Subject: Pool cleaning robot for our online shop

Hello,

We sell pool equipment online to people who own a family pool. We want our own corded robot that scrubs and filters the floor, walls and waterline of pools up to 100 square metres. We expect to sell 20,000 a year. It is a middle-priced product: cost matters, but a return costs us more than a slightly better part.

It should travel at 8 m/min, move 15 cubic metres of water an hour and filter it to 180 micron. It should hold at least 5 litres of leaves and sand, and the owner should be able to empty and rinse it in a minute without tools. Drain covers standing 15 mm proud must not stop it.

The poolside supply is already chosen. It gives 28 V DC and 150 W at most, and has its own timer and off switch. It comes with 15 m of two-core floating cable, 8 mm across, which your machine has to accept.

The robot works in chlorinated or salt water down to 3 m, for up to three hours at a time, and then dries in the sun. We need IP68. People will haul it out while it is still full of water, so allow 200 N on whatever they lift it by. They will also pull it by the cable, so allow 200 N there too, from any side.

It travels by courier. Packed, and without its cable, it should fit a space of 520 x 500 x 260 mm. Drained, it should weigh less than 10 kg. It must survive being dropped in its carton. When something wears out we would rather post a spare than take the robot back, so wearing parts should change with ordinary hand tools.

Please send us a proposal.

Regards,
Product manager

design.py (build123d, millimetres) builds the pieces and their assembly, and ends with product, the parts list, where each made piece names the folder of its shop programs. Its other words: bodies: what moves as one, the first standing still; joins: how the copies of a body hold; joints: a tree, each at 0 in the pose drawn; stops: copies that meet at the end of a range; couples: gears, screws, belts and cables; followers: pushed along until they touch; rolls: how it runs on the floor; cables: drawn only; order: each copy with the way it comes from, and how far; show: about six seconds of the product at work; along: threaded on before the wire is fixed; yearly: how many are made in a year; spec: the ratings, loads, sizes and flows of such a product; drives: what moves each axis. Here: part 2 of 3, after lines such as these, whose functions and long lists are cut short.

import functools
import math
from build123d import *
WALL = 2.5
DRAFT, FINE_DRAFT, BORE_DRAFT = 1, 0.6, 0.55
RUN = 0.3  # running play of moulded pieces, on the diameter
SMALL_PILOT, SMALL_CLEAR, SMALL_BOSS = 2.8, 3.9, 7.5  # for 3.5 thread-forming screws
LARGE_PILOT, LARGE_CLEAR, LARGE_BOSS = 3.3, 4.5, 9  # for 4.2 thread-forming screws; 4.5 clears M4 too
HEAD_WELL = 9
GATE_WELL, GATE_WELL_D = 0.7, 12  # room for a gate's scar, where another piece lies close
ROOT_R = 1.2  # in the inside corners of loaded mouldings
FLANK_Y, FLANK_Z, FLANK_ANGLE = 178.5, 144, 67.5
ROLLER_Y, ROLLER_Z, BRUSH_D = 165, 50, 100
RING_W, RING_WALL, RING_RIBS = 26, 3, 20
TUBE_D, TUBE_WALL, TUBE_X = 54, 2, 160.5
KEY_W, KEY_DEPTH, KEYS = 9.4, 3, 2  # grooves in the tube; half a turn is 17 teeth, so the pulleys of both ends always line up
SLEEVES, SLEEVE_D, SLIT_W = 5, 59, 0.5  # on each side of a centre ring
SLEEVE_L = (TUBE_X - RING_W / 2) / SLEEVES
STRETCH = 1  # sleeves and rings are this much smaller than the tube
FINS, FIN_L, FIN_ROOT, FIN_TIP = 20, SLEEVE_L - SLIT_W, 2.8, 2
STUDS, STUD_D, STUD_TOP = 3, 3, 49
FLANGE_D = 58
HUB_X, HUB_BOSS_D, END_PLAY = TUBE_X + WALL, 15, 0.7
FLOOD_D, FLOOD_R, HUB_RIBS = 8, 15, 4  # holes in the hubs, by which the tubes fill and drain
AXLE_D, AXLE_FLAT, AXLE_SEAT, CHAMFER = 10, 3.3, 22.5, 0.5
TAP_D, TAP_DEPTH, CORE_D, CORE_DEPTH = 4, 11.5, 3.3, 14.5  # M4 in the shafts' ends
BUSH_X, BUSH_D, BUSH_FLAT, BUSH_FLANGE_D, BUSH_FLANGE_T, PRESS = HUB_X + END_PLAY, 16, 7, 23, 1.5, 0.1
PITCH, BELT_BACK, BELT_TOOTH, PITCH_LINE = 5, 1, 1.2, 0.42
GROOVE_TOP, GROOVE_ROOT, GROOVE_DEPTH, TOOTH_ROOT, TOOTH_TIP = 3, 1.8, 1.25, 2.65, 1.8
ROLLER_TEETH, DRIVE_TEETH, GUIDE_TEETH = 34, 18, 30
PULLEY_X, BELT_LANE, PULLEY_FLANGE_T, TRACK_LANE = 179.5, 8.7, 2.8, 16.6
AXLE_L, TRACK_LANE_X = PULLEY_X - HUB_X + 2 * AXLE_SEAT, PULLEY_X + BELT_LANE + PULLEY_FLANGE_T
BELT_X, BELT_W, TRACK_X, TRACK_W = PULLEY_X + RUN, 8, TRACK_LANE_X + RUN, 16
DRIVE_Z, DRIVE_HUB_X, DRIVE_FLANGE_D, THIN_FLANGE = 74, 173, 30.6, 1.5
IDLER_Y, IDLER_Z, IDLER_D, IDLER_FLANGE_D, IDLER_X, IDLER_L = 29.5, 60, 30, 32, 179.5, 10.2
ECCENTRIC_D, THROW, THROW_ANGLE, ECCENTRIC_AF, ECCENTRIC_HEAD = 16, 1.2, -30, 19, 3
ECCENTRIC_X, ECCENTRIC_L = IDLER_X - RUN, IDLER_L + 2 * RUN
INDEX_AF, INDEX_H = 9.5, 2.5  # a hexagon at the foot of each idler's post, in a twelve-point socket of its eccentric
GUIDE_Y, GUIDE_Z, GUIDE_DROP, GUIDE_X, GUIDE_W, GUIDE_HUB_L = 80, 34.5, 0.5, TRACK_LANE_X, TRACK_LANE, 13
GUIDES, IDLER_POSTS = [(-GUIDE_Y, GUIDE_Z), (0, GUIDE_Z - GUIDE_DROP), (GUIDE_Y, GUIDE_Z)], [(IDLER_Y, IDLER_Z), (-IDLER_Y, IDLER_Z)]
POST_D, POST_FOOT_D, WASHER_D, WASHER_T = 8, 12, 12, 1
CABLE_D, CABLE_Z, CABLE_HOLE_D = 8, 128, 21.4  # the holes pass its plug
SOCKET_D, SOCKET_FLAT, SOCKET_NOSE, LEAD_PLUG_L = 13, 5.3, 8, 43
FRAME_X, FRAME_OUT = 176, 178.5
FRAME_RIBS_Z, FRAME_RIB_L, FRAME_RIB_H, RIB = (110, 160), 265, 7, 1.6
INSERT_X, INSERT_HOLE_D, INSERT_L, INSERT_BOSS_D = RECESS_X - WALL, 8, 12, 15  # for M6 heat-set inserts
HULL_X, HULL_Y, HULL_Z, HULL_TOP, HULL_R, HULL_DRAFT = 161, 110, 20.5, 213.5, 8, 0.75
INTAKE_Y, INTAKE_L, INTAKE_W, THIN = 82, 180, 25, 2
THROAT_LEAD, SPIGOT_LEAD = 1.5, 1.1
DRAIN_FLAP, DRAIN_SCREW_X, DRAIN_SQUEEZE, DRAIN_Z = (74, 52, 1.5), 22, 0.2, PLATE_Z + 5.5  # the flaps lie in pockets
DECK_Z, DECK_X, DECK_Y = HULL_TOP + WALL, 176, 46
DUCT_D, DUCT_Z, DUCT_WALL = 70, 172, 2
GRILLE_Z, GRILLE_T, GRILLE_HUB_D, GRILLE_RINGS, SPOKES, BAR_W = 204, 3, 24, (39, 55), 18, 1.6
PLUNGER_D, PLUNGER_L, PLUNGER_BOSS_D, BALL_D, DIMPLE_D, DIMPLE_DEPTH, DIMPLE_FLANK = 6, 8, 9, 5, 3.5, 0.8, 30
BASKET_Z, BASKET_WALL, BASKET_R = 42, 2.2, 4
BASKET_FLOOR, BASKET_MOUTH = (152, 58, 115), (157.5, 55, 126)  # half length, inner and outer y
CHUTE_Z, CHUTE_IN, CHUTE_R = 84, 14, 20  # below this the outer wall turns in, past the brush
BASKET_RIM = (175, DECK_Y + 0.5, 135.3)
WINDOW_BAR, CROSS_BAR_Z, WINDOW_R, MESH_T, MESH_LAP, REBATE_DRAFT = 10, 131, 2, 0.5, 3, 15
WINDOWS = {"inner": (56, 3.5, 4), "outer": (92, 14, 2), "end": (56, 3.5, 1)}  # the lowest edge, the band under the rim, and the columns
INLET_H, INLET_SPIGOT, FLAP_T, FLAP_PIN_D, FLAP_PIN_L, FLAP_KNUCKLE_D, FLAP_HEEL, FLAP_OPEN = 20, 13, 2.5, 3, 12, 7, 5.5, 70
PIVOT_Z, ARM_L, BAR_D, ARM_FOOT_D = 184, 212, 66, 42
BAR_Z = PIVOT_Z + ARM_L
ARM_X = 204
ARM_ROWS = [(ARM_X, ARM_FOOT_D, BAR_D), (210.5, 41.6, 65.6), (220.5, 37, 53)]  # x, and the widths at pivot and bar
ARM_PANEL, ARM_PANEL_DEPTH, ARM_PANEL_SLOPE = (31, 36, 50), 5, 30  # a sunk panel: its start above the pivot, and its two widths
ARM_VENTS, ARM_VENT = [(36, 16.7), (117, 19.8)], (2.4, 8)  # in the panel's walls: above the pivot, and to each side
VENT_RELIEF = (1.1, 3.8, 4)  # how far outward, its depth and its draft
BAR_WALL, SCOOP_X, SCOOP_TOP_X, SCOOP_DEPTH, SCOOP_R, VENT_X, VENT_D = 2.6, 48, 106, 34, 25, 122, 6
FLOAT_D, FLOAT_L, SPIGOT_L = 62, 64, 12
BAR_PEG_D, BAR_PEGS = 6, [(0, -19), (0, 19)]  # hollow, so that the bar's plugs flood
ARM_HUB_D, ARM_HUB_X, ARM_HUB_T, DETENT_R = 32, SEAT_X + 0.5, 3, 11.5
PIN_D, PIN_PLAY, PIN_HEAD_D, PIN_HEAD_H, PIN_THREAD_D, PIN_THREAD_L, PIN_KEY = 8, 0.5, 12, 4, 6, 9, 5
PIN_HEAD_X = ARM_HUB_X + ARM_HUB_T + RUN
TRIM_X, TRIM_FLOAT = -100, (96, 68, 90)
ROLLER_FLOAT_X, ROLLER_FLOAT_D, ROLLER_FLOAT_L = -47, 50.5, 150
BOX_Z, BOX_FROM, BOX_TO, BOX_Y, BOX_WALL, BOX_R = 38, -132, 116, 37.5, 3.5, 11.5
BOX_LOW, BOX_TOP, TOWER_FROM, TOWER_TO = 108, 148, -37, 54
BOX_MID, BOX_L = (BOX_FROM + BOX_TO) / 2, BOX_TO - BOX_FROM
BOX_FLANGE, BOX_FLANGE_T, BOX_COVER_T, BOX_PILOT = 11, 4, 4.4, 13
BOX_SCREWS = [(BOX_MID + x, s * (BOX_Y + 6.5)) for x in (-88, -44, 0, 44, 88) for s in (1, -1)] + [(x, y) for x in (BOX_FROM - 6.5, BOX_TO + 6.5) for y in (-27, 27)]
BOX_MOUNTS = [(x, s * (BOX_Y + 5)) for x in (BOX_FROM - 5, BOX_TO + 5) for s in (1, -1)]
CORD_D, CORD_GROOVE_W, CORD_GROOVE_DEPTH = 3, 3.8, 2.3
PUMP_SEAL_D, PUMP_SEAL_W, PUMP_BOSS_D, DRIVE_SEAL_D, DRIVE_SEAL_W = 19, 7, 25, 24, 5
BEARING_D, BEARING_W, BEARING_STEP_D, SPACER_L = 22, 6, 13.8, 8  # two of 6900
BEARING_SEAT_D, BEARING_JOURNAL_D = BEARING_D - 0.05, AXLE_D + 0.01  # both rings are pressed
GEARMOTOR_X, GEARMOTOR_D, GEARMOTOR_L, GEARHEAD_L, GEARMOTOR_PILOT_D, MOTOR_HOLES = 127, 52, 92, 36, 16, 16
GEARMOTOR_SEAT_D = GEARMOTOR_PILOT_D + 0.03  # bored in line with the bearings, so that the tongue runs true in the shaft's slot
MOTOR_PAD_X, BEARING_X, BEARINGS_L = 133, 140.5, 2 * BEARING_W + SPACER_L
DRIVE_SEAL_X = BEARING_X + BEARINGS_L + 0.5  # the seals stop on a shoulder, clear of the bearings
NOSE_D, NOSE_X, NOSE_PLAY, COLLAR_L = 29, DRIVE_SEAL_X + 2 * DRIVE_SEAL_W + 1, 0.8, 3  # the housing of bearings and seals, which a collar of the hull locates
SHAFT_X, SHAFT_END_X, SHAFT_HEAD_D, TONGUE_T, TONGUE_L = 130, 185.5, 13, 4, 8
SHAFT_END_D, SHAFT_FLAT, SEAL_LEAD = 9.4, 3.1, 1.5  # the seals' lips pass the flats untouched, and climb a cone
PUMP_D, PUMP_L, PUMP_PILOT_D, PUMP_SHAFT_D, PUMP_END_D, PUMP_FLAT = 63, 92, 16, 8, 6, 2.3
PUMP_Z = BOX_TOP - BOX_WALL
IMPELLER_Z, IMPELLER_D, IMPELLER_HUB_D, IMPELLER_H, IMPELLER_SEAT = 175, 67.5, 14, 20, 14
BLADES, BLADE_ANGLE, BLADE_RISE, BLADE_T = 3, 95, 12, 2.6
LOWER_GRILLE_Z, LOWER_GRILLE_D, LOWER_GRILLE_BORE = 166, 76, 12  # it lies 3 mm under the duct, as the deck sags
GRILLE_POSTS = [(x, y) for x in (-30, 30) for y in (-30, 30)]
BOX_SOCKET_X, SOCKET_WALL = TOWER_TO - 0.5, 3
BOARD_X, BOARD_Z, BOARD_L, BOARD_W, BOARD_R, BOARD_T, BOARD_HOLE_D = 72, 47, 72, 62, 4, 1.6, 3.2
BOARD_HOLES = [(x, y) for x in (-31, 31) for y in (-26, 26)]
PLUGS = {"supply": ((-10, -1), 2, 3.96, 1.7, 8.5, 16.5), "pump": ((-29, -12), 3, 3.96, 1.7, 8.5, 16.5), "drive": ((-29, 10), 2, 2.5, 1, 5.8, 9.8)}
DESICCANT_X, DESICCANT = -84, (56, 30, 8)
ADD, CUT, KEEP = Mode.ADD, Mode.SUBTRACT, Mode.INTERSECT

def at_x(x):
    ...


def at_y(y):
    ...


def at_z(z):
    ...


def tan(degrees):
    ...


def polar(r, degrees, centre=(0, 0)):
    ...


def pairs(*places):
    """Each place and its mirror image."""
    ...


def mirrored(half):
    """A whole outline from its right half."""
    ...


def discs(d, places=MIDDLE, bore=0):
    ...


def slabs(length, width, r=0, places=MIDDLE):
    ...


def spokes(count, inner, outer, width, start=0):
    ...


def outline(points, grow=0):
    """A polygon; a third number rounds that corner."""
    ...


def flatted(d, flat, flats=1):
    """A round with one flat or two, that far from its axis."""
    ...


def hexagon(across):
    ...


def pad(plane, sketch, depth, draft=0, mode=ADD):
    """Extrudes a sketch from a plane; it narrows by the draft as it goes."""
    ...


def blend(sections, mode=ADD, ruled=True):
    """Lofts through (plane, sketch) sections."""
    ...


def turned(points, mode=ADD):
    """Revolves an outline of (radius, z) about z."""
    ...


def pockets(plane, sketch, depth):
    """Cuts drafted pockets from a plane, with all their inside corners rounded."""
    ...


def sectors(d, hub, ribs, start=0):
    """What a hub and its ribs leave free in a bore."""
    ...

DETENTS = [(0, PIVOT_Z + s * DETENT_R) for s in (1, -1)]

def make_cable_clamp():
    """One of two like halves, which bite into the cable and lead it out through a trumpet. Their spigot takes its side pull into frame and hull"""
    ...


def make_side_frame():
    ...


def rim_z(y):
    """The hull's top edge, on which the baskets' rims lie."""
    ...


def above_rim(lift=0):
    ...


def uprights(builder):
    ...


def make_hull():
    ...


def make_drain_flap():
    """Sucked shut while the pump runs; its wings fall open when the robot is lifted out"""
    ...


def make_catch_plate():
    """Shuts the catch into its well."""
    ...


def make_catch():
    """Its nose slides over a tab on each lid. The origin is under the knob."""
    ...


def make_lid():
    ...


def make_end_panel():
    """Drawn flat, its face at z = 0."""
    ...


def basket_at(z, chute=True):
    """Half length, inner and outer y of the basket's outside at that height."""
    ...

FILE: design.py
def well(rows, knee=0):
    """A solid through three rows of height, half length, inner and outer y; knee rounds its outer side at the middle one."""
    low, middle, high = ((y1, z) for z, x, y0, y1 in rows)
    with BuildPart() as body:
        pad(at_x(-FRAME_X), outline([low, (*middle, knee) if knee else middle, high] + [(y0, z) for z, x, y0, y1 in rows[::-1]]), 2 * FRAME_X)
        pad(at_y(FLANK_Y), outline(mirrored([(x, z) for z, x, y0, y1 in rows])), FLANK_Y, mode=KEEP)
    return body.part


def basket_body(wall=0):
    with BuildPart() as body:
        add(well([(z, *(v - s * wall for v, s in zip(basket_at(z), (1, -1, 1)))) for z in (BASKET_Z + wall, CHUTE_Z, DECK_Z + 1)], CHUTE_R - wall))
        fillet(uprights(body), BASKET_R - wall)
    return body.part


def mesh_plane(side):
    """A side's outer face, with its origin on the pool's floor and its z outward, but inward at the other end."""
    (x, y0, y1), (top_x, top_y0, top_y1) = basket_at(0, chute=False), BASKET_MOUTH
    origin, across, up = {"inner": ((0, y0), (1, 0, 0), (0, top_y0 - y0)), "outer": ((0, y1), (-1, 0, 0), (0, top_y1 - y1)), "end": ((x, 0), (0, 1, 0), (top_x - x, 0)), "other end": ((-x, 0), (0, 1, 0), (x - top_x, 0))}[side]
    return Plane((*origin, 0), x_dir=across, z_dir=Vector(across).cross(Vector(*up, DECK_Z)))


def pane(side, lap=0):
    """The corners of the field that a side's windows fill, with a lap all round. Its top follows the rim."""
    (low, band, columns), edge = WINDOWS[side], WINDOW_BAR - lap
    tops = [rim_z(y + s * edge * (side == "end")) - band + lap for y, s in zip(BASKET_MOUTH[1:], (1, -1))]
    if side == "end":
        return [(basket_at(z)[2] - edge, z) for z in (low - lap, CHUTE_Z, tops[1])] + [(basket_at(z)[1] + edge, z) for z in (tops[0], low - lap)]
    return mirrored([(basket_at(z)[0] - edge, z) for z in (low - lap, tops[side == "outer"])])


def windows(side):
    columns = WINDOWS[side][2]
    pitch = (2 * BASKET_FLOOR[0] - WINDOW_BAR) / columns
    with BuildSketch() as sketch:
        add(outline(pane(side)))
        add(slabs(2 * FRAME_X, WINDOW_BAR, places=[(0, CROSS_BAR_Z)]), mode=CUT)
        for k in range(1, columns):
            add(slabs(WINDOW_BAR, 2 * DECK_Z, places=[((k - columns / 2) * pitch, 0)]), mode=CUT)
        fillet(sketch.vertices(), WINDOW_R)
    return sketch.sketch


def mesh_places():
    """The meshes lie flush in rebates of the frame; the second end's plane faces inward."""
    return {side: (mesh_plane(side).offset(-MESH_T) if side != "other end" else mesh_plane(side)).location for side in ("inner", "outer", "end", "other end")}


def mesh(side):
    """Woven PP filament of 180 micron, drawn as a plain sheet"""
    with BuildPart() as cloth:
        pad(Plane.XY, outline(pane(side, MESH_LAP)), MESH_T)
    return cloth.part


def make_side_mesh():
    return mesh("inner")


def make_outer_mesh():
    return mesh("outer")


def make_end_mesh():
    return mesh("end")


def rim_room():
    """All that lies over the rim's underside, which rises a little toward both ends, for the slides that form it."""
    with BuildPart() as room:
        add(above_rim())
        for s in (1, -1):
            add(above_rim().rotate(Axis((s * BASKET_MOUTH[0], 0, HULL_TOP), (0, -s, 0)), FINE_DRAFT), mode=KEEP)
    return room.part


def make_basket():
    """A moulded frame. It goes over a mandrel, and hot platens seal a mesh into each side's rebate, along every bar."""
    rim_x, rim_y0, rim_y1 = BASKET_RIM
    with BuildPart() as basket:
        pad(at_z(rim_z(rim_y1) - 1), slabs(2 * rim_x, rim_y1 - rim_y0, 3, [(0, (rim_y0 + rim_y1) / 2)]), 15)
        add(rim_room(), mode=KEEP)
        add(basket_body())
        add(basket_body(BASKET_WALL), mode=CUT)
        add(above_rim(BASKET_WALL), mode=CUT)
        pad(at_y(INTAKE_Y), windows("inner"), INTAKE_Y, mode=CUT)
        pad(at_y(INTAKE_Y), windows("outer"), -INTAKE_Y, mode=CUT)
        pad(at_x(-rim_x), windows("end"), 2 * rim_x, mode=CUT)
        for side in mesh_places():
            outward = -1 if side == "other end" else 1
            pad(mesh_plane(side).offset(-outward * MESH_T), outline(pane(side.removeprefix("other "), MESH_LAP)), outward * 2 * MESH_T, -REBATE_DRAFT, CUT)
        pad(at_z(BASKET_Z), slabs(INTAKE_L + 2 * THIN + 0.2, INTAKE_W + 2 * THIN + 0.2, 3, [(0, INTAKE_Y)]), BASKET_WALL, mode=CUT)
    return basket.part


FLAP_AXIS = (-INTAKE_W / 2 - 0.5, INLET_H + FLAP_KNUCKLE_D / 2 + 0.3)
FLAP_X = INTAKE_L / 2 + THIN
FLAP_END_X, FLAP_BORE_X = FLAP_X + 0.2, FLAP_X - 8.3  # the flap has room between the ears and the pins' tips to swell in the water


def make_inlet():
    """The throat in the basket's floor, with two ears for the flap"""
    ear_x, ear_w = FLAP_X + RUN + 2, FLAP_KNUCKLE_D
    with BuildPart() as inlet:
        pad(Plane.XY, slabs(INTAKE_L + 16, INTAKE_W + 2 * THIN + 4.6, 2), THIN)
        pad(Plane.XY, slabs(INTAKE_L + 2 * THIN, INTAKE_W + 2 * THIN, 3), -INLET_SPIGOT, FINE_DRAFT)
        chamfer(inlet.faces().sort_by(Axis.Z)[0].edges(), SPIGOT_LEAD)
        pad(Plane.XY, slabs(INTAKE_L + 2 * THIN, INTAKE_W + 2 * THIN, 3), INLET_H, FINE_DRAFT)
        pad(at_z(-INLET_SPIGOT), slabs(INTAKE_L, INTAKE_W, 1), INLET_H + INLET_SPIGOT, FINE_DRAFT, CUT)
        pad(at_z(THIN), slabs(4, ear_w, places=pairs((ear_x + 1, FLAP_AXIS[0]))), FLAP_AXIS[1] + ear_w / 2 - THIN, FINE_DRAFT)
        pad(at_x(-INTAKE_L), discs(FLAP_PIN_D - PRESS, [FLAP_AXIS]), 2 * INTAKE_L, mode=CUT)
    return inlet.part


def make_inlet_flap():
    """Lifted by the flow, it falls shut when the pump stops. The origin is on its hinge"""
    seat, r, end = INLET_H - FLAP_AXIS[1], FLAP_KNUCKLE_D / 2, FLAP_END_X
    reach = INTAKE_W / 2 + THIN - FLAP_AXIS[0]
    with BuildPart() as flap:
        pad(at_x(-end), outline([(0, -r), (r, -r), (r + 1, seat), (reach, seat), (reach, seat + FLAP_T), (0, seat + FLAP_T)]), 2 * end)
        for s in (1, -1):
            pad(at_x(s * end), discs(FLAP_KNUCKLE_D), -s * 10)
            pad(at_x(s * end), slabs(r, r, places=[(r / 2, -r / 2)]), -s * 10)
            pad(at_x(s * end), slabs(FLAP_HEEL, THIN, places=[(-FLAP_HEEL / 2, THIN / 2)]), -s * 10)  # the heel lands on the throat, short of upright
            pad(at_x(s * end), discs(FLAP_PIN_D + RUN), s * (FLAP_BORE_X - end), mode=CUT)
    return flap.part


# Handle and floats

def tapered(foot_z, foot_d, head_d):
    """An arm's outline: two rounds and their tangents."""
    lean = math.degrees(math.asin((head_d - foot_d) / 2 / (BAR_Z - foot_z)))
    with BuildSketch() as sketch:
        with BuildLine():
            foot = ThreePointArc(*(polar(foot_d / 2, a, (0, foot_z)) for a in (180 + lean, 270, -lean)))
            head = ThreePointArc(*(polar(head_d / 2, a, (0, BAR_Z)) for a in (-lean, 90, 180 + lean)))
            Line(foot @ 1, head @ 0)
            Line(head @ 1, foot @ 0)
        make_face()
    return sketch.sketch


def arm_body(wall=0):
    (start, foot_d, head_d), face = ARM_PANEL, ARM_ROWS[-1][0]
    with BuildPart() as body:
        blend([(at_x(x - wall * back), tapered(PIVOT_Z, foot - 2 * wall * side, head - 2 * wall * side)) for (x, foot, head), back, side in zip(ARM_ROWS, (0.1, 0.3, 1), (1, 1, 0.7))])
        pad(at_x(face - wall), tapered(PIVOT_Z + start, foot_d + wall, head_d + wall), -ARM_PANEL_DEPTH, ARM_PANEL_SLOPE, CUT)
    return body.part


def arm_vents():
    """Two in each side wall of the panel, and one at its top, by which the arm's air leaves."""
    (width, length), floor = ARM_VENT, at_x(ARM_ROWS[-1][0] - ARM_PANEL_DEPTH - WALL)
    with BuildPart() as vents:
        pad(floor, slabs(width, length, places=pairs(*((y, PIVOT_Z + z) for z, y in ARM_VENTS))), 12, -DRAFT)
        pad(floor, slabs(length - 2, width, places=[(0, BAR_Z + ARM_PANEL[2] / 2 - 1.7)]), 12, -DRAFT)
    return vents.part


def vent_reliefs():
    """They take away the feather edge that each side vent would leave inside"""
    floor = at_x(ARM_ROWS[-1][0] - ARM_PANEL_DEPTH - WALL)
    with BuildPart() as reliefs:
        pad(floor, slabs(*ARM_VENT, places=pairs(*((y + VENT_RELIEF[0], PIVOT_Z + z) for z, y in ARM_VENTS))), VENT_RELIEF[1], VENT_RELIEF[2])
    return reliefs.part


def make_handle_arm():
    """Its ribs are welded to the arm's plate."""
    pivot, bar, plate, face = [(0, PIVOT_Z)], [(0, BAR_Z)], ARM_X + WALL, ARM_ROWS[-1][0]
    with BuildPart() as arm:
        add(arm_body())
        add(arm_body(WALL), mode=CUT)
        with BuildPart():  # bosses and ribs
            pad(at_x(plate), slabs(RIB, ARM_L, places=[(0, PIVOT_Z + ARM_L / 2)]), face - plate, -FINE_DRAFT)
            pad(at_x(plate), discs(ARM_HUB_D - 1, pivot), face - plate, -FINE_DRAFT)
            pad(at_x(plate), discs(ARM_HUB_D - 1 - 2 * RIB, pivot), face - plate, FINE_DRAFT, CUT)
            pad(at_x(face - 8), discs(PIN_HEAD_D + 4.4, pivot), 8, -DRAFT)
            pad(at_x(plate), discs(HEAD_WELL + 4, bar), face - plate, -DRAFT)
            add(arm_body(WALL / 2), mode=KEEP)
        pad(at_x(face - 8), discs(PIN_HEAD_D + 1, pivot), 8, -DRAFT, CUT)
        pad(at_x(plate + WALL), discs(HEAD_WELL - 0.4, bar), 15, -DRAFT, CUT)
        pad(at_x(plate), discs(LARGE_CLEAR, bar), WALL, mode=CUT)
        add([arm_vents(), vent_reliefs()], mode=CUT)
    return arm.part


def make_arm_plate():
    """Closes the arm, and carries its hub: a cup, whose thin floor turns and rocks on the pin and holds two plungers."""
    pivot, bar, face, floor = [(0, PIVOT_Z)], (0, BAR_Z), at_x(ARM_X), ARM_HUB_X + ARM_HUB_T
    with BuildPart() as plate:
        pad(face, tapered(PIVOT_Z, ARM_FOOT_D - 2 * WALL - 0.5, BAR_D - 2 * WALL - 0.5), WALL)
        pad(face, slabs(ARM_FOOT_D, 2 * GATE_WELL, places=[(0, plate.part.bounding_box().min.Z)]), WALL, mode=CUT)
        pad(face, discs(ARM_HUB_D, pivot), ARM_HUB_X - ARM_X, FINE_DRAFT)
        # Pegs, bosses and bores
        with BuildPart(mode=CUT):
            pad(at_x(ARM_X + WALL), discs(ARM_HUB_D - 2 * WALL, pivot), floor - ARM_X - WALL, FINE_DRAFT)
            pad(at_x(floor), discs(PLUNGER_BOSS_D, DETENTS), PLUNGER_L + THIN - ARM_HUB_T, DRAFT, CUT)
        pad(at_x(ARM_HUB_X + PLUNGER_L), discs(PLUNGER_D - PRESS, DETENTS), -PLUNGER_L, -BORE_DRAFT, CUT)
        pad(at_x(ARM_HUB_X), discs(PIN_D + PIN_PLAY, pivot), ARM_HUB_T, mode=CUT)
        pad(face, Pos(bar) * discs(BAR_PEG_D, BAR_PEGS, BAR_PEG_D / 2), -2 * WALL, DRAFT)
        pad(face, Pos(bar) * discs(BAR_PEG_D / 2, BAR_PEGS), WALL, mode=CUT)
        pad(face, discs(LARGE_CLEAR, [bar]), WALL, mode=CUT)
    return plate.part


def make_bar_plug():
    """Cemented into the bar's end. It takes an arm's pegs and screw, so that the arm comes off by itself"""
    d = BAR_D - 2 * BAR_WALL - 0.2
    with BuildPart() as plug:
        pad(Plane.XY, flatted(d, d / 2 - GATE_WELL), -SPIGOT_L, FINE_DRAFT)
        pockets(at_z(-SPIGOT_L), sectors(d - 2 * THIN - 0.2, discs(LARGE_BOSS - 0.4), 4, 45), SPIGOT_L - WALL)
        pad(Plane.XY, discs(BAR_PEG_D + 0.2, BAR_PEGS), -WALL, mode=CUT)
        pad(Plane.XY, discs(LARGE_PILOT + 0.1), -SPIGOT_L, BORE_DRAFT, CUT)
    return plug.part


def scoop(sink=0, draft=0):
    """What the grip takes from the bar."""
    floor, slope = BAR_D / 2 - SCOOP_DEPTH - sink, SCOOP_DEPTH / (SCOOP_TOP_X - SCOOP_X)
    knee = SCOOP_X + 0.3 * sink
    half = [*([(0, floor - knee * tan(draft))] if draft else []), (knee, floor, SCOOP_R + sink), (knee + BAR_D / slope, floor + BAR_D)]
    with BuildPart() as space:
        pad(at_y(BAR_D), outline(mirrored(half)), 2 * BAR_D)
    return space.part


def bar_room():
    with BuildPart() as room:
        for s in (1, -1):
            pad(at_x(s * ARM_X), discs(BAR_D - 2 * BAR_WALL), -s * ARM_X, 0.52)
        add(scoop(WALL, DRAFT), mode=CUT)
    return room.part


def make_float_bar():
    with BuildPart() as bar:
        pad(at_x(-ARM_X), discs(BAR_D), 2 * ARM_X)
        add(scoop(), mode=CUT)
        fillet([e for e in bar.edges() if abs(e.center().X) < SCOOP_TOP_X and e.length < 3 * BAR_D and e.bounding_box().size.X > 1], 3)
        add(bar_room(), mode=CUT)
        pad(at_z(-BAR_D), discs(VENT_D, pairs((VENT_X, 0))), 2 * BAR_D, mode=CUT)  # the two below drain it
    return bar.part


def make_float_core():
    """Closed-cell foam, squeezed into the bar"""
    with BuildPart() as core:
        pad(Plane.XY, discs(FLOAT_D), FLOAT_L)
    return core.part


def make_trim_float():
    """Closed-cell foam over the gearmotor, against its weight to one side"""
    with BuildPart() as block:
        pad(Plane.XY, slabs(*TRIM_FLOAT[:2]), TRIM_FLOAT[2])
    return block.part


def roller_float_section():
    return keyed(ROLLER_FLOAT_D, KEY_W + 2 * TUBE_WALL + 1, KEY_DEPTH + 0.7)


def make_roller_float():
    """Closed-cell foam with grooves for the keys, squeezed into a roller's tube, toward the gearmotor's side"""
    with BuildPart() as rod:
        pad(at_z(-ROLLER_FLOAT_L / 2), roller_float_section(), ROLLER_FLOAT_L)
    return rod.part


PIN_SHANK_L = PIN_HEAD_X - INSERT_X


def make_pivot_pin():
    """The origin is under the head"""
    tip, r, thread, head = -PIN_SHANK_L - PIN_THREAD_L, PIN_D / 2, PIN_THREAD_D / 2, PIN_HEAD_D / 2
    with BuildPart() as pin:
        turned([(0, tip), (thread - CHAMFER, tip), (thread, tip + CHAMFER), (thread, -PIN_SHANK_L), (r - 0.3, -PIN_SHANK_L), (r, 0.3 - PIN_SHANK_L), (r, 0), (head, 0),
                (head, PIN_HEAD_H - CHAMFER), (head - CHAMFER, PIN_HEAD_H), (0, PIN_HEAD_H)])
        pad(at_z(PIN_HEAD_H), hexagon(PIN_KEY), -3, mode=CUT)
    return pin.part


# Rollers and belt drive

def keyed(d, key_w, depth):
    """A round with the tube's two grooves."""
    with BuildSketch() as sketch:
        Circle(d / 2)
        with PolarLocations(d / 2, KEYS):
            Rectangle(2 * depth, key_w, mode=CUT)
        fillet(sketch.vertices(), 0.6)
    return sketch.sketch


def tube_outside():
    return keyed(TUBE_D, KEY_W, KEY_DEPTH)


def tube_inside():
    return keyed(TUBE_D - 2 * TUBE_WALL, KEY_W + 2 * TUBE_WALL, KEY_DEPTH)


def make_roller_tube():
    """Its grooves key the brushes outside and the hubs inside"""
    with BuildPart() as tube:
        pad(at_z(-TUBE_X), tube_outside(), 2 * TUBE_X)
        pad(at_z(-TUBE_X), tube_inside(), 2 * TUBE_X, mode=CUT)
    return tube.part


def brush_bore():
    return keyed(TUBE_D - STRETCH, KEY_W - 0.4, KEY_DEPTH - 0.1 - STRETCH / 2)


def make_brush_sleeve():
    """Fins, with a row of studs between each two. It is stretched on to the tube and keyed in both its grooves, and has no seam that could open."""
    root, tip, pitch = SLEEVE_D / 2 - 1, BRUSH_D / 2, 360 / FINS
    with BuildPart() as fin:
        pad(Plane.XY, outline([(root, -FIN_ROOT / 2), (tip, -FIN_TIP / 2), (tip, FIN_TIP / 2), (root, FIN_ROOT / 2)]), FIN_L)
    with BuildPart() as studs:
        pad(at_x(root), discs(STUD_D, [(0, SLEEVE_L * (k + 0.5) / STUDS - SLIT_W / 2) for k in range(STUDS)]), STUD_TOP - root)
    with BuildPart() as sleeve:
        with BuildSketch():  # flat from fin to fin
            RegularPolygon(SLEEVE_D / 2, FINS)
        extrude(amount=SLEEVE_L)
        pad(Plane.XY, brush_bore(), SLEEVE_L, mode=CUT)
        with PolarLocations(0, FINS):
            add(fin.part)
        with PolarLocations(0, FINS, pitch / 2):
            add(studs.part)
    return sleeve.part


def make_centre_ring():
    with BuildPart() as ring:
        pad(at_z(-RING_W / 2), discs(BRUSH_D), RING_W)
        for s in (1, -1):
            pad(at_z(s * RING_W / 2), discs(BRUSH_D - 2 * RING_WALL, bore=SLEEVE_D), -s * (RING_W - RING_WALL) / 2, DRAFT, CUT)
            pad(Plane.XY, spokes(RING_RIBS, SLEEVE_D / 2 - 1, BRUSH_D / 2 - 1, THIN + 0.2), s * RING_W / 2, DRAFT)
        pad(at_z(-RING_W / 2), brush_bore(), RING_W, mode=CUT)
    return ring.part


def axle_end(shoulder, length, d=AXLE_D, flat=AXLE_FLAT):
    """A shaft's end with two flats. It tapers as its moulded seat does, so that it bears all along when the screw draws it home."""
    tip, r = shoulder + length, d / 2 - abs(length) * tan(BORE_DRAFT)
    with BuildPart() as end:
        pad(at_z(shoulder), flatted(d, flat, 2), length, BORE_DRAFT)
        turned([(0, shoulder), (d, shoulder), (d, tip - math.copysign(d - r + CHAMFER, length)), (r - CHAMFER, tip), (0, tip)], KEEP)
    return end.part


def axle_seat(mouth, depth, d=AXLE_D, flat=AXLE_FLAT):
    """Cuts the seat of such an end."""
    pad(at_z(mouth), flatted(d + 0.02, flat + 0.01, 2), depth, BORE_DRAFT, CUT)

def make_roller_hub():
    """Pressed into the tube's end on four crush ribs. The origin is on its outer face."""
    depth, bore, grip = AXLE_SEAT + WALL, TUBE_D - 2 * TUBE_WALL - RUN, TUBE_D / 2 - TUBE_WALL + PRESS / 2
    with BuildPart() as hub:
        pad(Plane.XY, discs(FLANGE_D), -WALL)
        # Spigot, boss and ribs
        pad(at_z(-WALL), discs(bore), -AXLE_SEAT, FINE_DRAFT)
        pockets(at_z(-depth), sectors(bore - 2 * WALL, discs(HUB_BOSS_D - 0.5), HUB_RIBS, 180 / HUB_RIBS), AXLE_SEAT)
        pad(at_z(-WALL), spokes(KEYS, bore / 3, bore, KEY_W + 2 * TUBE_WALL + 0.1), -AXLE_SEAT, -BORE_DRAFT, CUT)
        with BuildPart():
            turned([(grip - 1, -WALL), (grip, -WALL), (grip, 2 - depth), (grip - 1, -depth)])
            pad(Plane.XY, spokes(HUB_RIBS, grip - 2, grip + 1, RIB, 180 / HUB_RIBS), -depth, FINE_DRAFT, KEEP)
        pad(Plane.XY, discs(FLOOD_D, [polar(FLOOD_R, 360 * k / HUB_RIBS) for k in range(HUB_RIBS)]), -WALL, mode=CUT)
        axle_seat(0, -AXLE_SEAT)
        pad(Plane.XY, discs(LARGE_CLEAR), -depth, mode=CUT)
    return hub.part


def tapped_end(z, way):
    """An M4 hole in a shaft's end, with the drill's point."""
    point = CORE_D / 2 / tan(70)
    turned([(0, z), (TAP_D / 2, z), (TAP_D / 2, z + way * TAP_DEPTH), (CORE_D / 2, z + way * TAP_DEPTH), (CORE_D / 2, z + way * CORE_DEPTH), (0, z + way * (CORE_DEPTH + point))], CUT)


def make_stub_axle():
    """Two flats and a screw at each end, and the journal between them"""
    with BuildPart() as axle:
        pad(at_z(AXLE_SEAT), discs(AXLE_D), AXLE_L - 2 * AXLE_SEAT)
        add([axle_end(AXLE_SEAT, -AXLE_SEAT), axle_end(AXLE_L - AXLE_SEAT, AXLE_SEAT)])
        tapped_end(0, 1)
        tapped_end(AXLE_L, -1)
    return axle.part


def make_roller_bush():
    """Lubricated by the water. A flat keys it in the frame, and the roller's hub keeps it in"""
    length, bore, r, flat = FRAME_OUT - BUSH_X, (AXLE_D + RUN) / 2, (BUSH_D + PRESS) / 2, BUSH_FLAT + PRESS / 2
    taper, flange = (length - BUSH_FLANGE_T) * tan(BORE_DRAFT), BUSH_FLANGE_D / 2
    with BuildPart() as bush:
        turned([(bore + taper + CHAMFER, 0), (flange, 0), (flange, BUSH_FLANGE_T), (r, BUSH_FLANGE_T), (r - taper, length - CHAMFER), (r - taper - CHAMFER, length), (bore, length), (bore + taper, CHAMFER)])
        pad(at_y(r), outline([(flat, BUSH_FLANGE_T), (flange + 1, BUSH_FLANGE_T), (flange + 1, length), (flat - taper, length)]), 2 * r, mode=CUT)
    return bush.part


def pulley_r(teeth):
    return teeth * PITCH / math.pi / 2 - PITCH_LINE


def toothed(teeth):
    r = pulley_r(teeth)
    with BuildSketch() as sketch:
        Circle(r)
        with PolarLocations(r, teeth):
            flare = GROOVE_TOP - GROOVE_ROOT / 2
            Polygon((-GROOVE_DEPTH, -GROOVE_ROOT / 2), (GROOVE_DEPTH, -flare), (GROOVE_DEPTH, flare), (-GROOVE_DEPTH, GROOVE_ROOT / 2), align=None, mode=CUT)
    return sketch.sketch


def rim_bore(teeth):
    return 2 * (pulley_r(teeth) - GROOVE_DEPTH - THIN)


def make_roller_pulley():
    """An inner lane for the drive belt, a flange, and an outer lane for the track."""
    rim_d, web_top = rim_bore(ROLLER_TEETH), BELT_LANE + PULLEY_FLANGE_T
    with BuildPart() as pulley:
        pad(at_z(BELT_LANE), discs(FLANGE_D), PULLEY_FLANGE_T)
        for z, lane, hub in ((BELT_LANE, -BELT_LANE, -BELT_LANE), (web_top, TRACK_LANE, AXLE_SEAT + WALL - web_top)):
            pad(at_z(z), toothed(ROLLER_TEETH), lane, FINE_DRAFT)
            pockets(at_z(z + hub), sectors(rim_d, discs(HUB_BOSS_D - 1), 6), -hub)
        pad(at_z(AXLE_SEAT + WALL), discs(rim_d + 0.4), TRACK_LANE, -FINE_DRAFT, CUT)
        axle_seat(0, AXLE_SEAT)
        pad(Plane.XY, discs(LARGE_CLEAR), AXLE_SEAT + WALL, mode=CUT)
    return pulley.part


PULLEY_TOP = PULLEY_X + AXLE_SEAT + WALL
DISH_DEPTH = TRACK_LANE_X + TRACK_LANE - PULLEY_TOP


def make_pulley_flange():
    """Keeps the track on. Its dish lies in the pulley's rim and takes the screw's head. The origin is on the pulley's hub"""
    dish, top = rim_bore(ROLLER_TEETH) / 2 - RUN, DISH_DEPTH + THIN_FLANGE
    with BuildPart() as flange:
        turned([(LARGE_CLEAR / 2, 0), (dish - CHAMFER, 0), (dish, CHAMFER), (dish + 0.1, DISH_DEPTH), (FLANGE_D / 2, DISH_DEPTH), (FLANGE_D / 2, top),
                (dish - THIN_FLANGE + 0.2, top, 0.5), (dish - THIN_FLANGE, THIN_FLANGE, 0.5), (LARGE_CLEAR / 2, THIN_FLANGE)])
    return flange.part


DRIVE_SEAT = SHAFT_END_X - DRIVE_HUB_X
DRIVE_LANE_TOP = PULLEY_X + BELT_LANE - DRIVE_HUB_X


def make_drive_pulley():
    """Its hub passes clear through the frame"""
    hub_l, top = PULLEY_X - DRIVE_HUB_X, DRIVE_LANE_TOP + THIN_FLANGE
    with BuildPart() as pulley:
        pad(at_z(DRIVE_LANE_TOP), discs(DRIVE_FLANGE_D), THIN_FLANGE)
        pad(at_z(DRIVE_LANE_TOP), toothed(DRIVE_TEETH), -BELT_LANE, FINE_DRAFT)
        pad(at_z(hub_l), discs(BUSH_D - RUN), -hub_l, FINE_DRAFT)
        pad(at_z(top), discs(rim_bore(DRIVE_TEETH), bore=HUB_BOSS_D), hub_l + WALL - top, DRAFT, CUT)
        axle_seat(0, DRIVE_SEAT, SHAFT_END_D, SHAFT_FLAT)
        pad(at_z(DRIVE_SEAT + THIN), discs(HEAD_WELL), top, mode=CUT)
        pad(Plane.XY, discs(LARGE_CLEAR), top, mode=CUT)
    return pulley.part


def make_belt_idler():
    """Runs on the belt's back and wraps it round the drive pulley"""
    lane = IDLER_L - THIN_FLANGE
    with BuildPart() as idler:
        pad(at_z(lane), discs(IDLER_FLANGE_D), THIN_FLANGE)
        pad(at_z(lane), discs(IDLER_D), -lane, FINE_DRAFT)
        pad(Plane.XY, discs(IDLER_D - 2 * WALL, bore=ECCENTRIC_D + 2 * THIN + RUN), IDLER_L - WALL, DRAFT, CUT)
        pad(at_z(IDLER_L), discs(ECCENTRIC_D + RUN), -IDLER_L, FINE_DRAFT, CUT)
    return idler.part


def make_eccentric():
    """The idler's journal. Turned on its post with a spanner, it tightens the belt; the post's screw draws it down over the hexagon, which locks it every 30 degrees"""
    head = at_z(ECCENTRIC_L)
    with BuildPart() as eccentric:
        pad(head, Pos(THROW, 0) * hexagon(ECCENTRIC_AF), ECCENTRIC_HEAD)
        pad(head, discs(ECCENTRIC_D, [(THROW, 0)]), -ECCENTRIC_L, FINE_DRAFT)
        pad(Plane.XY, discs(POST_D + 0.2), ECCENTRIC_L + ECCENTRIC_HEAD, FINE_DRAFT, CUT)
        for turn in (0, 30):
            pad(Plane.XY, Rot(0, 0, turn) * hexagon(INDEX_AF + 0.1), INDEX_H + RUN, mode=CUT)
    return eccentric.part


def make_guide_wheel():
    """Carries the track's lower run, which takes the robot over steps and ridges"""
    middle, rim_d = at_z(GUIDE_W / 2), rim_bore(GUIDE_TEETH)
    with BuildPart() as wheel:
        for s, hub in ((-1, -GUIDE_W / 2), (1, GUIDE_HUB_L - GUIDE_W / 2)):
            pad(middle, toothed(GUIDE_TEETH), s * GUIDE_W / 2, FINE_DRAFT)
            pockets(middle.offset(hub), sectors(rim_d, discs(POST_D + 2 * WALL), 6), s * THIN / 2 - hub)
        pad(at_z(GUIDE_HUB_L), discs(rim_d + 0.2), GUIDE_W, -FINE_DRAFT, CUT)
        pad(Plane.XY, discs(rim_d + 0.2, bore=POST_D + 2 * WALL - 0.2), 1, mode=CUT)  # it bears on its hub alone
        pad(Plane.XY, discs(POST_D + RUN), GUIDE_W, FINE_DRAFT, CUT)
    return wheel.part


# The wheels that each belt passes, anticlockwise: y, z and the radius of its toothed side, negative where it runs on its back
ROLLER_R, IDLER_R = pulley_r(ROLLER_TEETH), -IDLER_D / 2 - BELT_BACK
IDLERS = pairs(polar(THROW, THROW_ANGLE, IDLER_POSTS[0]))
BELT_WHEELS = [(ROLLER_Y, ROLLER_Z, ROLLER_R), (*IDLERS[0], IDLER_R), (0, DRIVE_Z, pulley_r(DRIVE_TEETH)), (*IDLERS[1], IDLER_R), (-ROLLER_Y, ROLLER_Z, ROLLER_R)]
TRACK_WHEELS = [(ROLLER_Y, ROLLER_Z, ROLLER_R), (-ROLLER_Y, ROLLER_Z, ROLLER_R), *((y, z, pulley_r(GUIDE_TEETH)) for y, z in GUIDES)]


def belt_spans(wheels, out=0):
    """The straight runs: start, end and direction."""
    spans = []
    for (y0, z0, r0), (y1, z1, r1) in zip(wheels, wheels[1:] + wheels[:1]):
        heading = math.degrees(math.atan2(z1 - z0, y1 - y0) - math.asin((r1 - r0) / math.hypot(y1 - y0, z1 - z0)))
        spans.append((polar(r0 + out, heading - 90, (y0, z0)), polar(r1 + out, heading - 90, (y1, z1)), heading))
    return spans


def belt_loop(wheels, out):
    spans = belt_spans(wheels, out)
    with BuildSketch() as sketch:
        with BuildLine():
            for (start, end, heading), following in zip(spans, spans[1:] + spans[:1]):
                Line(start, end)
                TangentArc(end, following[0], tangent=polar(1, heading))
        make_face()
    return sketch.sketch


def belt(wheels, width):
    """A T5 belt; the teeth that lie in the pulleys are left off"""
    with BuildSketch() as section:
        add(belt_loop(wheels, BELT_BACK))
        add(belt_loop(wheels, 0), mode=CUT)
        clear = 2 * PITCH
        with Locations(*(Location(polar(clear + k * PITCH, heading, start), heading) for start, end, heading in belt_spans(wheels) for k in range(int((math.dist(start, end) - 2 * clear) // PITCH) + 1))):
            Polygon((-TOOTH_ROOT / 2, -0.1), (TOOTH_ROOT / 2, -0.1), (TOOTH_TIP / 2, BELT_TOOTH), (-TOOTH_TIP / 2, BELT_TOOTH), align=None)
    with BuildPart() as loop:
        pad(Plane.YZ, section.sketch, width)
    return loop.part


def make_drive_belt():
    return belt(BELT_WHEELS, BELT_W)


def make_track():
    return belt(TRACK_WHEELS, TRACK_W)


# Motor unit

def box_plan(grow=0):
    return slabs(BOX_L + 2 * grow, 2 * (BOX_Y + grow), min(BOX_R + grow, BOX_R + 2), [(BOX_MID, 0)])


def box_flange():
    return slabs(BOX_L + 2 * BOX_FLANGE, 2 * (BOX_Y + BOX_FLANGE), 6, [(BOX_MID, 0)])


def box_body(wall=0):
    """Low over the gearmotor and the board, with a tower for the pump motor and the socket."""
    with BuildPart() as body:
        pad(at_z(BOX_Z), box_plan(-wall), BOX_TOP - wall - BOX_Z, FINE_DRAFT)
        for s, x in ((1, TOWER_TO), (-1, -TOWER_FROM)):
            step = [(x - wall, BOX_LOW - wall, 3 + wall), (2 * BOX_L, BOX_LOW - wall), (2 * BOX_L, BOX_TOP + 1), (x - wall - 0.7, BOX_TOP + 1)]
            pad(at_y(BOX_Y + 1), outline([(s * p[0], *p[1:]) for p in step]), 2 * BOX_Y + 2, mode=CUT)
        if wall == BOX_WALL:
            fillet(body.edges().filter_by_position(Axis.Z, BOX_LOW - wall - RUN, BOX_TOP), ROOT_R)
    return body.part


def motor_holes(centre=(0, 0)):
    return [(centre[0] + a * MOTOR_HOLES, centre[1] + b * MOTOR_HOLES) for a in (1, -1) for b in (1, -1)]


def socket_hole():
    """The panel cut-out of an SP13 socket."""
    return flatted(SOCKET_D + 0.2, SOCKET_FLAT + 0.1)


PUMP_SEAL_TOP = BOX_TOP + 2 * PUMP_SEAL_W + 1


def make_motor_box():
    """Open underneath. The drive leaves through its -x wall and the pump through its top, each past two lip seals."""
    drive, flange_top, end_wall = [(0, DRIVE_Z)], at_z(BOX_Z + BOX_FLANGE_T), at_x(BOX_FROM + 2)
    with BuildPart() as box:
        add(box_body())
        pad(at_z(BOX_Z), box_flange(), BOX_FLANGE_T, DRAFT)
        pad(flange_top, discs(SMALL_BOSS + 0.3, BOX_SCREWS), BOX_PILOT + THIN - BOX_FLANGE_T, DRAFT)
        pad(flange_top, slabs(RIB + 0.4, 2 * BOX_Y + 11, places=[(BOX_MID + x, 0) for x in (-66, 66)] + pairs((24, 0))), BOX_LOW - BOX_Z - 10, FINE_DRAFT)
        pad(at_x(-NOSE_X), discs(NOSE_D, drive), NOSE_X + BOX_FROM + 2, -FINE_DRAFT)
        chamfer(box.faces().sort_by(Axis.X)[0].edges(), 1)
        pad(at_x(BOX_SOCKET_X), discs(SOCKET_D + 7, [(0, CABLE_Z)]), THIN, mode=CUT)
        pad(end_wall, discs(HEAD_WELL + 1, motor_holes(drive[0])), -MOTOR_PAD_X - BOX_FROM - 2)
        pad(at_z(BOX_TOP), discs(PUMP_BOSS_D), PUMP_SEAL_TOP - BOX_TOP, DRAFT)
        pad(at_z(BOX_TOP), discs(SMALL_BOSS + 0.6, GRILLE_POSTS), LOWER_GRILLE_Z - BOX_TOP, DRAFT)
        add(box_body(BOX_WALL), mode=CUT)
        low = DRIVE_Z - MOTOR_HOLES - 4
        pad(at_x(-GEARMOTOR_X), slabs(1.4, BOX_LOW - 1 - low, places=pairs(*((MOTOR_HOLES + y, (BOX_LOW - 1 + low) / 2) for y in (-3.4, 3.4)))), -2)  # the gearmotor's seat
        pad(at_x(-GEARMOTOR_X), discs(LARGE_CLEAR, motor_holes(drive[0])), -10, mode=CUT)
        for d, x in ((GEARMOTOR_SEAT_D, GEARMOTOR_X), (BEARING_D - 2, -BOX_FROM - 1), (BEARING_SEAT_D, BEARING_X), (DRIVE_SEAL_D, DRIVE_SEAL_X)):
            pad(at_x(-x), discs(d, drive), x - NOSE_X, mode=CUT)
        pad(at_z(PUMP_Z), discs(PUMP_PILOT_D + 0.2), 30, mode=CUT)
        pad(at_z(BOX_TOP), discs(PUMP_SEAL_D - 0.2), PUMP_SEAL_TOP - BOX_TOP, -BORE_DRAFT, CUT)
        pad(at_z(PUMP_SEAL_TOP - 1), discs(PUMP_SEAL_D), 1, -20, CUT)
        pad(at_z(PUMP_Z), discs(LARGE_CLEAR, motor_holes()), BOX_WALL, mode=CUT)
        pad(at_x(BOX_SOCKET_X), Location((0, CABLE_Z), -90) * socket_hole(), -2 * SOCKET_WALL, mode=CUT)
        pad(at_x(BOX_SOCKET_X - SOCKET_WALL), outline(mirrored([(SOCKET_D - 2, CABLE_Z + SOCKET_D - 2), (SOCKET_D - 2, BOX_LOW - 2 * BOX_WALL)])), -THIN, mode=CUT)  # a flat for its nut
        pad(at_z(BOX_Z), discs(SMALL_PILOT + 0.1, BOX_SCREWS), BOX_PILOT, BORE_DRAFT, CUT)
        pad(at_z(LOWER_GRILLE_Z), discs(SMALL_PILOT + 0.1, GRILLE_POSTS), BOX_TOP + 1 - LOWER_GRILLE_Z, BORE_DRAFT, CUT)  # blind, so that the box stays tight
        pad(at_z(BOX_Z), discs(LARGE_CLEAR, BOX_MOUNTS), BOX_FLANGE_T, mode=CUT)
        pad(at_x(1 - NOSE_X), discs(DRIVE_SEAL_D, drive), -1, -20, CUT)
    return box.part


CORD_GROW = -0.6  # the cord's line, from the box's outer wall


def make_box_cover():
    top, under = at_z(BOX_Z), at_z(BOX_Z - BOX_COVER_T)
    posts = [(BOARD_X + x, y) for x, y in BOARD_HOLES]
    with BuildPart() as cover:
        pad(top, box_flange(), -BOX_COVER_T, DRAFT)
        pad(top, box_plan(-BOX_WALL - 0.2), THIN)
        pad(top, box_plan(-BOX_WALL - THIN), THIN, mode=CUT)
        pad(under, slabs(BOX_L - 20, THIN, places=[(BOX_MID, y) for y in (-18, 18)]), -4, DRAFT)
        with BuildPart(mode=CUT):
            pad(top, box_plan(CORD_GROW + CORD_GROOVE_W / 2), -CORD_GROOVE_DEPTH)
            pad(top, box_plan(CORD_GROW - CORD_GROOVE_W / 2), -CORD_GROOVE_DEPTH, mode=CUT)
        pad(top, discs(6.4, posts), BOARD_Z - BOX_Z, DRAFT)
        pad(top, discs(2.3, posts), BOARD_Z - BOX_Z, mode=CUT)
        pad(top, discs(SMALL_CLEAR, BOX_SCREWS), -BOX_COVER_T, mode=CUT)
        pad(top, discs(LARGE_CLEAR, BOX_MOUNTS), -BOX_COVER_T, mode=CUT)
    return cover.part


def make_drive_shaft():
    """Its slotted head takes the gearmotor's tongue."""
    length, head_l, r, head, end = SHAFT_END_X - SHAFT_X, BEARING_X - SHAFT_X, AXLE_D / 2, SHAFT_HEAD_D / 2, SHAFT_END_D / 2
    with BuildPart() as shaft:
        turned([(0, 0), (head - CHAMFER, 0), (head, CHAMFER), (head, head_l), (r, head_l), (r, length - DRIVE_SEAT - SEAL_LEAD), (end, length - DRIVE_SEAT), (0, length - DRIVE_SEAT)])
        add(axle_end(length - DRIVE_SEAT, DRIVE_SEAT, SHAFT_END_D, SHAFT_FLAT))
        pad(at_z(head_l), discs(BEARING_JOURNAL_D), BEARINGS_L)
        pad(Plane.XY, slabs(SHAFT_HEAD_D + 1, TONGUE_T), TONGUE_L, mode=CUT)
        tapped_end(length, -1)
    return shaft.part


def blade_stations():
    """The turn and the height of a blade's middle, along its helix."""
    return [(-BLADE_ANGLE * k / 6, (IMPELLER_H - BLADE_RISE) / 2 - 1 + BLADE_RISE * k / 6) for k in range(7)]


def make_impeller():
    """Three blades of 45 mm pitch; it turns anticlockwise seen from above."""
    inner, outer = IMPELLER_HUB_D / 2 - 2, IMPELLER_D / 2
    with BuildPart() as blade:
        blend([(Plane.XZ.rotated((0, 0, turn)), slabs(outer - inner, BLADE_T, places=[((inner + outer) / 2, z)])) for turn, z in blade_stations()], ruled=False)
    with BuildPart() as impeller:
        pad(Plane.XY, discs(IMPELLER_HUB_D), IMPELLER_H, FINE_DRAFT)
        with PolarLocations(0, BLADES):
            add(blade.part)
        pad(at_z(IMPELLER_SEAT), flatted(PUMP_END_D + 0.04, PUMP_FLAT + 0.02), -IMPELLER_SEAT, -BORE_DRAFT, CUT)
        pad(at_z(IMPELLER_SEAT + WALL), discs(7), IMPELLER_H, -DRAFT, CUT)
        pad(Plane.XY, discs(3.4), IMPELLER_H, mode=CUT)
    return impeller.part


def make_lower_grille():
    """Keeps fingers off the impeller while a basket is out. It stands on the motor box's posts"""
    r = DUCT_D / 2
    with BuildPart() as grille:
        pad(Plane.XY, discs(GRILLE_HUB_D, bore=LOWER_GRILLE_BORE), GRILLE_T)
        for d in GRILLE_RINGS:
            pad(Plane.XY, discs(d + BAR_W, bore=d - BAR_W), GRILLE_T)
        pad(Plane.XY, discs(LOWER_GRILLE_D, bore=DUCT_D), GRILLE_T)
        pad(Plane.XY, spokes(SPOKES, GRILLE_HUB_D / 2 - 1, r + 1, BAR_W), GRILLE_T)
        pad(Plane.XY, spokes(4, r + 1, math.hypot(*GRILLE_POSTS[0]), SMALL_BOSS, 45), GRILLE_T)
        pad(Plane.XY, discs(SMALL_BOSS + 1.5, GRILLE_POSTS), GRILLE_T)
        pad(Plane.XY, discs(SMALL_CLEAR, GRILLE_POSTS), GRILLE_T, mode=CUT)
    return grille.part


def poles(plug):
    (x, y), count, pitch = PLUGS[plug][:3]
    return [(x, y + ((count - 1) / 2 - k) * pitch) for k in range(count)]


def make_control_board():
    with BuildPart() as board:
        pad(Plane.XY, slabs(BOARD_L, BOARD_W, BOARD_R), BOARD_T)
        pad(Plane.XY, discs(BOARD_HOLE_D, BOARD_HOLES), BOARD_T, mode=CUT)
        for plug, (place, count, pitch, hole_d, width, height) in PLUGS.items():
            pad(Plane.XY, discs(hole_d, poles(plug)), BOARD_T, mode=CUT)
    return board.part


# Bought parts

MOTOR_THREAD_L = 11


def make_drive_gearmotor():
    """The origin is on its flange, and the output points to +z."""
    with BuildPart() as motor:
        pad(Plane.XY, slabs(GEARMOTOR_D - 2, GEARMOTOR_D - 2, 6), -MOTOR_THREAD_L - 2)
        pad(Plane.XY, discs(GEARMOTOR_D - 3), -GEARHEAD_L)
        pad(at_z(-GEARHEAD_L), discs(GEARMOTOR_D), GEARHEAD_L - GEARMOTOR_L + 4)
        pad(at_z(-GEARHEAD_L), discs(GEARMOTOR_D / 2), GEARHEAD_L - GEARMOTOR_L)
        pad(Plane.XY, discs(GEARMOTOR_PILOT_D), 2.5)
        pad(Plane.XY, discs(TAP_D, motor_holes()), -MOTOR_THREAD_L, mode=CUT)
        pad(at_z(2.5), discs(PUMP_SHAFT_D + 0.1), -20, mode=CUT)
    return motor.part


def make_gearmotor_output():
    start = SHAFT_X - GEARMOTOR_X
    with BuildPart() as output:
        pad(at_z(-17), discs(PUMP_SHAFT_D), 17 + start + TONGUE_L - 0.2)
        pad(at_z(start - 0.2), slabs(AXLE_D, TONGUE_T, places=[(0, s * (TONGUE_T - 0.03)) for s in (1, -1)]), TONGUE_L, mode=CUT)
    return output.part


def make_pump_motor():
    with BuildPart() as motor:
        pad(Plane.XY, discs(PUMP_D), 5 - PUMP_L)
        chamfer(motor.edges().filter_by(GeomType.CIRCLE), 1.5)
        pad(Plane.XY, discs(PUMP_D / 2), -PUMP_L)
        pad(Plane.XY, discs(PUMP_PILOT_D), 2.5)
        pad(Plane.XY, discs(TAP_D, motor_holes()), -MOTOR_THREAD_L, mode=CUT)
        pad(at_z(2.5), discs(PUMP_SHAFT_D + 0.1), -PUMP_L + 4, mode=CUT)
    return motor.part


PUMP_TIP = IMPELLER_Z + IMPELLER_SEAT - PUMP_Z


def make_pump_shaft():
    with BuildPart() as shaft:
        pad(at_z(7 - PUMP_L), discs(PUMP_SHAFT_D), PUMP_L - 7 + IMPELLER_Z - PUMP_Z - SEAL_LEAD)
        pad(at_z(IMPELLER_Z - PUMP_Z - SEAL_LEAD), discs(PUMP_SHAFT_D), SEAL_LEAD, 15)  # leads the seals' lips on
        pad(at_z(IMPELLER_Z - PUMP_Z), flatted(PUMP_END_D, PUMP_FLAT), IMPELLER_SEAT)
        pad(at_z(PUMP_TIP), discs(3), -8, mode=CUT)
    return shaft.part


def lip_seal(shaft_d, d, width):
    lip, outer = shaft_d / 2, d / 2 + 0.05
    with BuildPart() as seal:
        turned([(lip + 0.6, 0), (outer, 0), (outer, width), (outer - 1.3, width), (outer - 1.3, 1.5), (lip + 1.6, 1.5), (lip + 1.6, width - 0.5), (lip + 0.6, width - 0.5), (lip - 0.15, width - 1.5)])
    return seal.part


def make_drive_seal():
    return lip_seal(AXLE_D, DRIVE_SEAL_D, DRIVE_SEAL_W)


def make_pump_seal():
    return lip_seal(PUMP_SHAFT_D, PUMP_SEAL_D, PUMP_SEAL_W)


def make_box_seal():
    path = (at_z(CORD_D / 2) * box_plan(CORD_GROW)).face().outer_wire()
    with BuildPart() as seal:
        sweep((Plane(path @ 0, z_dir=path % 0) * discs(CORD_D)).face(), path)
    return seal.part


def ring(outer, bore, height):
    with BuildPart() as part:
        pad(Plane.XY, discs(outer, bore=bore), height)
    return part.part


def pan_screw(d, length, head_d, head_h, pointed=False):
    tip = [(0.1 * d, -length), (d / 2, 0.8 * d - length)] if pointed else [(0.4 * d, -length), (d / 2, 0.12 * d - length)]
    with BuildPart() as screw:
        turned([(0, -length), *tip, (d / 2, 0), (head_d / 2, 0), (head_d / 2, head_h, 0.55 * head_h), (0, head_h)])
        for size in ((0.5 * head_d, 0.2 * d), (0.2 * d, 0.5 * head_d)):
            pad(at_z(head_h), slabs(*size), -0.6 * head_h, mode=CUT)
    return screw.part


def tapping_screw(d, length):
    return pan_screw(d, length, 1.9 * d, 0.83 * d, True)


def countersunk_screw(d, length):
    """The origin is on its face."""
    with BuildPart() as screw:
        turned([(0, -length), (0.1 * d, -length), (d / 2, 0.8 * d - length), (d / 2, -d / 2), (d, 0), (0, 0)])
        for size in ((d, 0.2 * d), (0.2 * d, d)):
            pad(Plane.XY, slabs(*size), -0.4 * d, mode=CUT)
    return screw.part


def make_lead_plug():
    """The origin is at the mouth of its locking ring."""
    with BuildPart() as plug:
        turned([(0, 0), (9.4, 0), (9.4, 14), (7, 14), (7, 28), (8, 28), (8, LEAD_PLUG_L, 3), (0, LEAD_PLUG_L)])
        pad(Plane.XY, discs(SOCKET_D), SOCKET_NOSE - 1, mode=CUT)
        pad(at_z(LEAD_PLUG_L), discs(CABLE_D + 0.2), -14, mode=CUT)
    return plug.part


def lock_nut(d, across):
    with BuildPart() as nut:
        pad(Plane.XY, hexagon(across), 4)
        pad(Plane.XY, discs(d), 4, mode=CUT)
    return nut.part


def make_box_socket():
    """Keyed, with a thread for a plug's locking ring. The origin is under its flange, whose gasket is drawn as part of it"""
    top = WALL + SOCKET_NOSE
    with BuildPart() as socket:
        turned([(0, -11), (5, -11), (5, 0), (9.7, 0), (9.7, WALL), (SOCKET_D / 2, WALL), (SOCKET_D / 2, top), (0, top)])
        pad(Plane.XY, flatted(SOCKET_D, SOCKET_FLAT), -8)
        pad(at_z(top), flatted(10, 4), -7, mode=CUT)
        pad(at_z(top - 7), discs(1.6, [(0, -2), (0, 2)]), 6)
    return socket.part


def board_plug(name):
    place, count, pitch, hole_d, width, height = PLUGS[name]
    with BuildPart() as plug:
        pad(Plane.XY, slabs(width, (count - 1) * pitch + 4, 0.5), height)
        pad(at_z(0.25 * height), slabs(1.5, 4, places=[(width / 2 + 0.7, 0)]), 0.6 * height)
    return plug.part


def make_desiccant():
    with BuildPart() as bag:
        pad(Plane.XY, slabs(*DESICCANT[:2]), DESICCANT[2])
        fillet(bag.edges(), 3)
    return bag.part


def make_plunger():
    """The origin is at its mouth. Its spring, and the lip that keeps the ball in, are left off"""
    with BuildPart() as body:
        pad(Plane.XY, discs(PLUNGER_D), -PLUNGER_L)
        chamfer(body.faces().sort_by(Axis.Z)[0].edges(), 0.3)
        pad(Plane.XY, discs(BALL_D + 0.1), 1 - PLUNGER_L, mode=CUT)
    return body.part


def make_flap_pin():
    with BuildPart() as pin:
        pad(Plane.XY, discs(FLAP_PIN_D), FLAP_PIN_L)
        chamfer(pin.edges().filter_by(GeomType.CIRCLE), 0.3)
    return pin.part


def make_plunger_ball():
    with BuildPart() as ball:
        Sphere(BALL_D / 2)
    return ball.part


# Places

FAR, NEAR = Location(), Rot(0, 0, 180)
SIDES = ENDS = (FAR, NEAR)
DOWN = Rot(180, 0, 0)


def outward(x, y=0, z=0):
    """On the far side, with the piece's z along +x."""
    return Pos(x, y, z) * Rot(0, 90, 0)


def inward(x, y=0, z=0):
    return Pos(x, y, z) * Rot(0, -90, 0)


def on_rollers(x):
    """Far front, near front, far rear, near rear."""
    return [side * outward(x, s * y, ROLLER_Z) for y in (-ROLLER_Y, ROLLER_Y) for side, s in zip(SIDES, (1, -1))]


def on_sides(x, places, way=outward):
    return [side * way(x, *place) for side in SIDES for place in places]


def on_drive(x):
    return NEAR * outward(x, 0, DRIVE_Z)


def on_board(x, y, z=BOARD_T):
    return BOARD_X + x, y, BOARD_Z + z


PIVOT = [(0, PIVOT_Z)]
INLET_Z = BASKET_Z + BASKET_WALL
DRAIN_WASHER_Z = DRAIN_Z - DRAIN_FLAP[2] + DRAIN_SQUEEZE - WASHER_T
FLAP_Y, FLAP_Z = INTAKE_Y + FLAP_AXIS[0], INLET_Z + FLAP_AXIS[1]
LEAD_PLUG_X = BOX_SOCKET_X + WALL + 1
BEARINGS = (BEARING_X, BEARING_X + BEARING_W + SPACER_L)
CLAMP_HALVES = (Pos(0, 0, CABLE_Z), Pos(0, 0, CABLE_Z) * DOWN)

if __name__ == "__main__":
    frame, panel, lid, basket, inlet, flap = make_side_frame(), make_end_panel(), make_lid(), make_basket(), make_inlet(), make_inlet_flap()
    side_mesh, outer_mesh, end_mesh, meshes, drain_flap = make_side_mesh(), make_outer_mesh(), make_end_mesh(), mesh_places(), make_drain_flap()
    catch, catch_plate, flap_pin, clamp = make_catch(), make_catch_plate(), make_flap_pin(), make_cable_clamp()
    arm, arm_plate, core, pin, plunger, ball = make_handle_arm(), make_arm_plate(), make_float_core(), make_pivot_pin(), make_plunger(), make_plunger_ball()
    tube, sleeve, centre_ring, hub, axle, bush = make_roller_tube(), make_brush_sleeve(), make_centre_ring(), make_roller_hub(), make_stub_axle(), make_roller_bush()
    bar_plug, roller_float, flange = make_bar_plug(), make_roller_float(), make_pulley_flange()
    pulley, idler, eccentric, guide, track = make_roller_pulley(), make_belt_idler(), make_eccentric(), make_guide_wheel(), make_track()
    drive_seal, pump_seal = make_drive_seal(), make_pump_seal()
    inner_ring, outer_ring = ring(BEARING_STEP_D, AXLE_D, BEARING_W), ring(BEARING_D, BEARING_STEP_D + 0.5, BEARING_W)
    small, medium, large, long, tiny = tapping_screw(3.5, 13), tapping_screw(3.5, 16), tapping_screw(4.2, 16), tapping_screw(4.2, 19), tapping_screw(2.9, 9.5)
    short, sunk, m4, m4_long = tapping_screw(3.5, 9.5), countersunk_screw(3.5, 13), pan_screw(4, 12, 8, 3.1), pan_screw(4, 16, 8, 3.1)
    washer, sealing_washer, insert = ring(WASHER_D, 4.3, WASHER_T), ring(HEAD_WELL, 4.1, WASHER_T), ring(INSERT_HOLE_D + PRESS, PIN_THREAD_D, -INSERT_L)
    assembly = Compound(children=[
        make_hull(),  # Hull-1
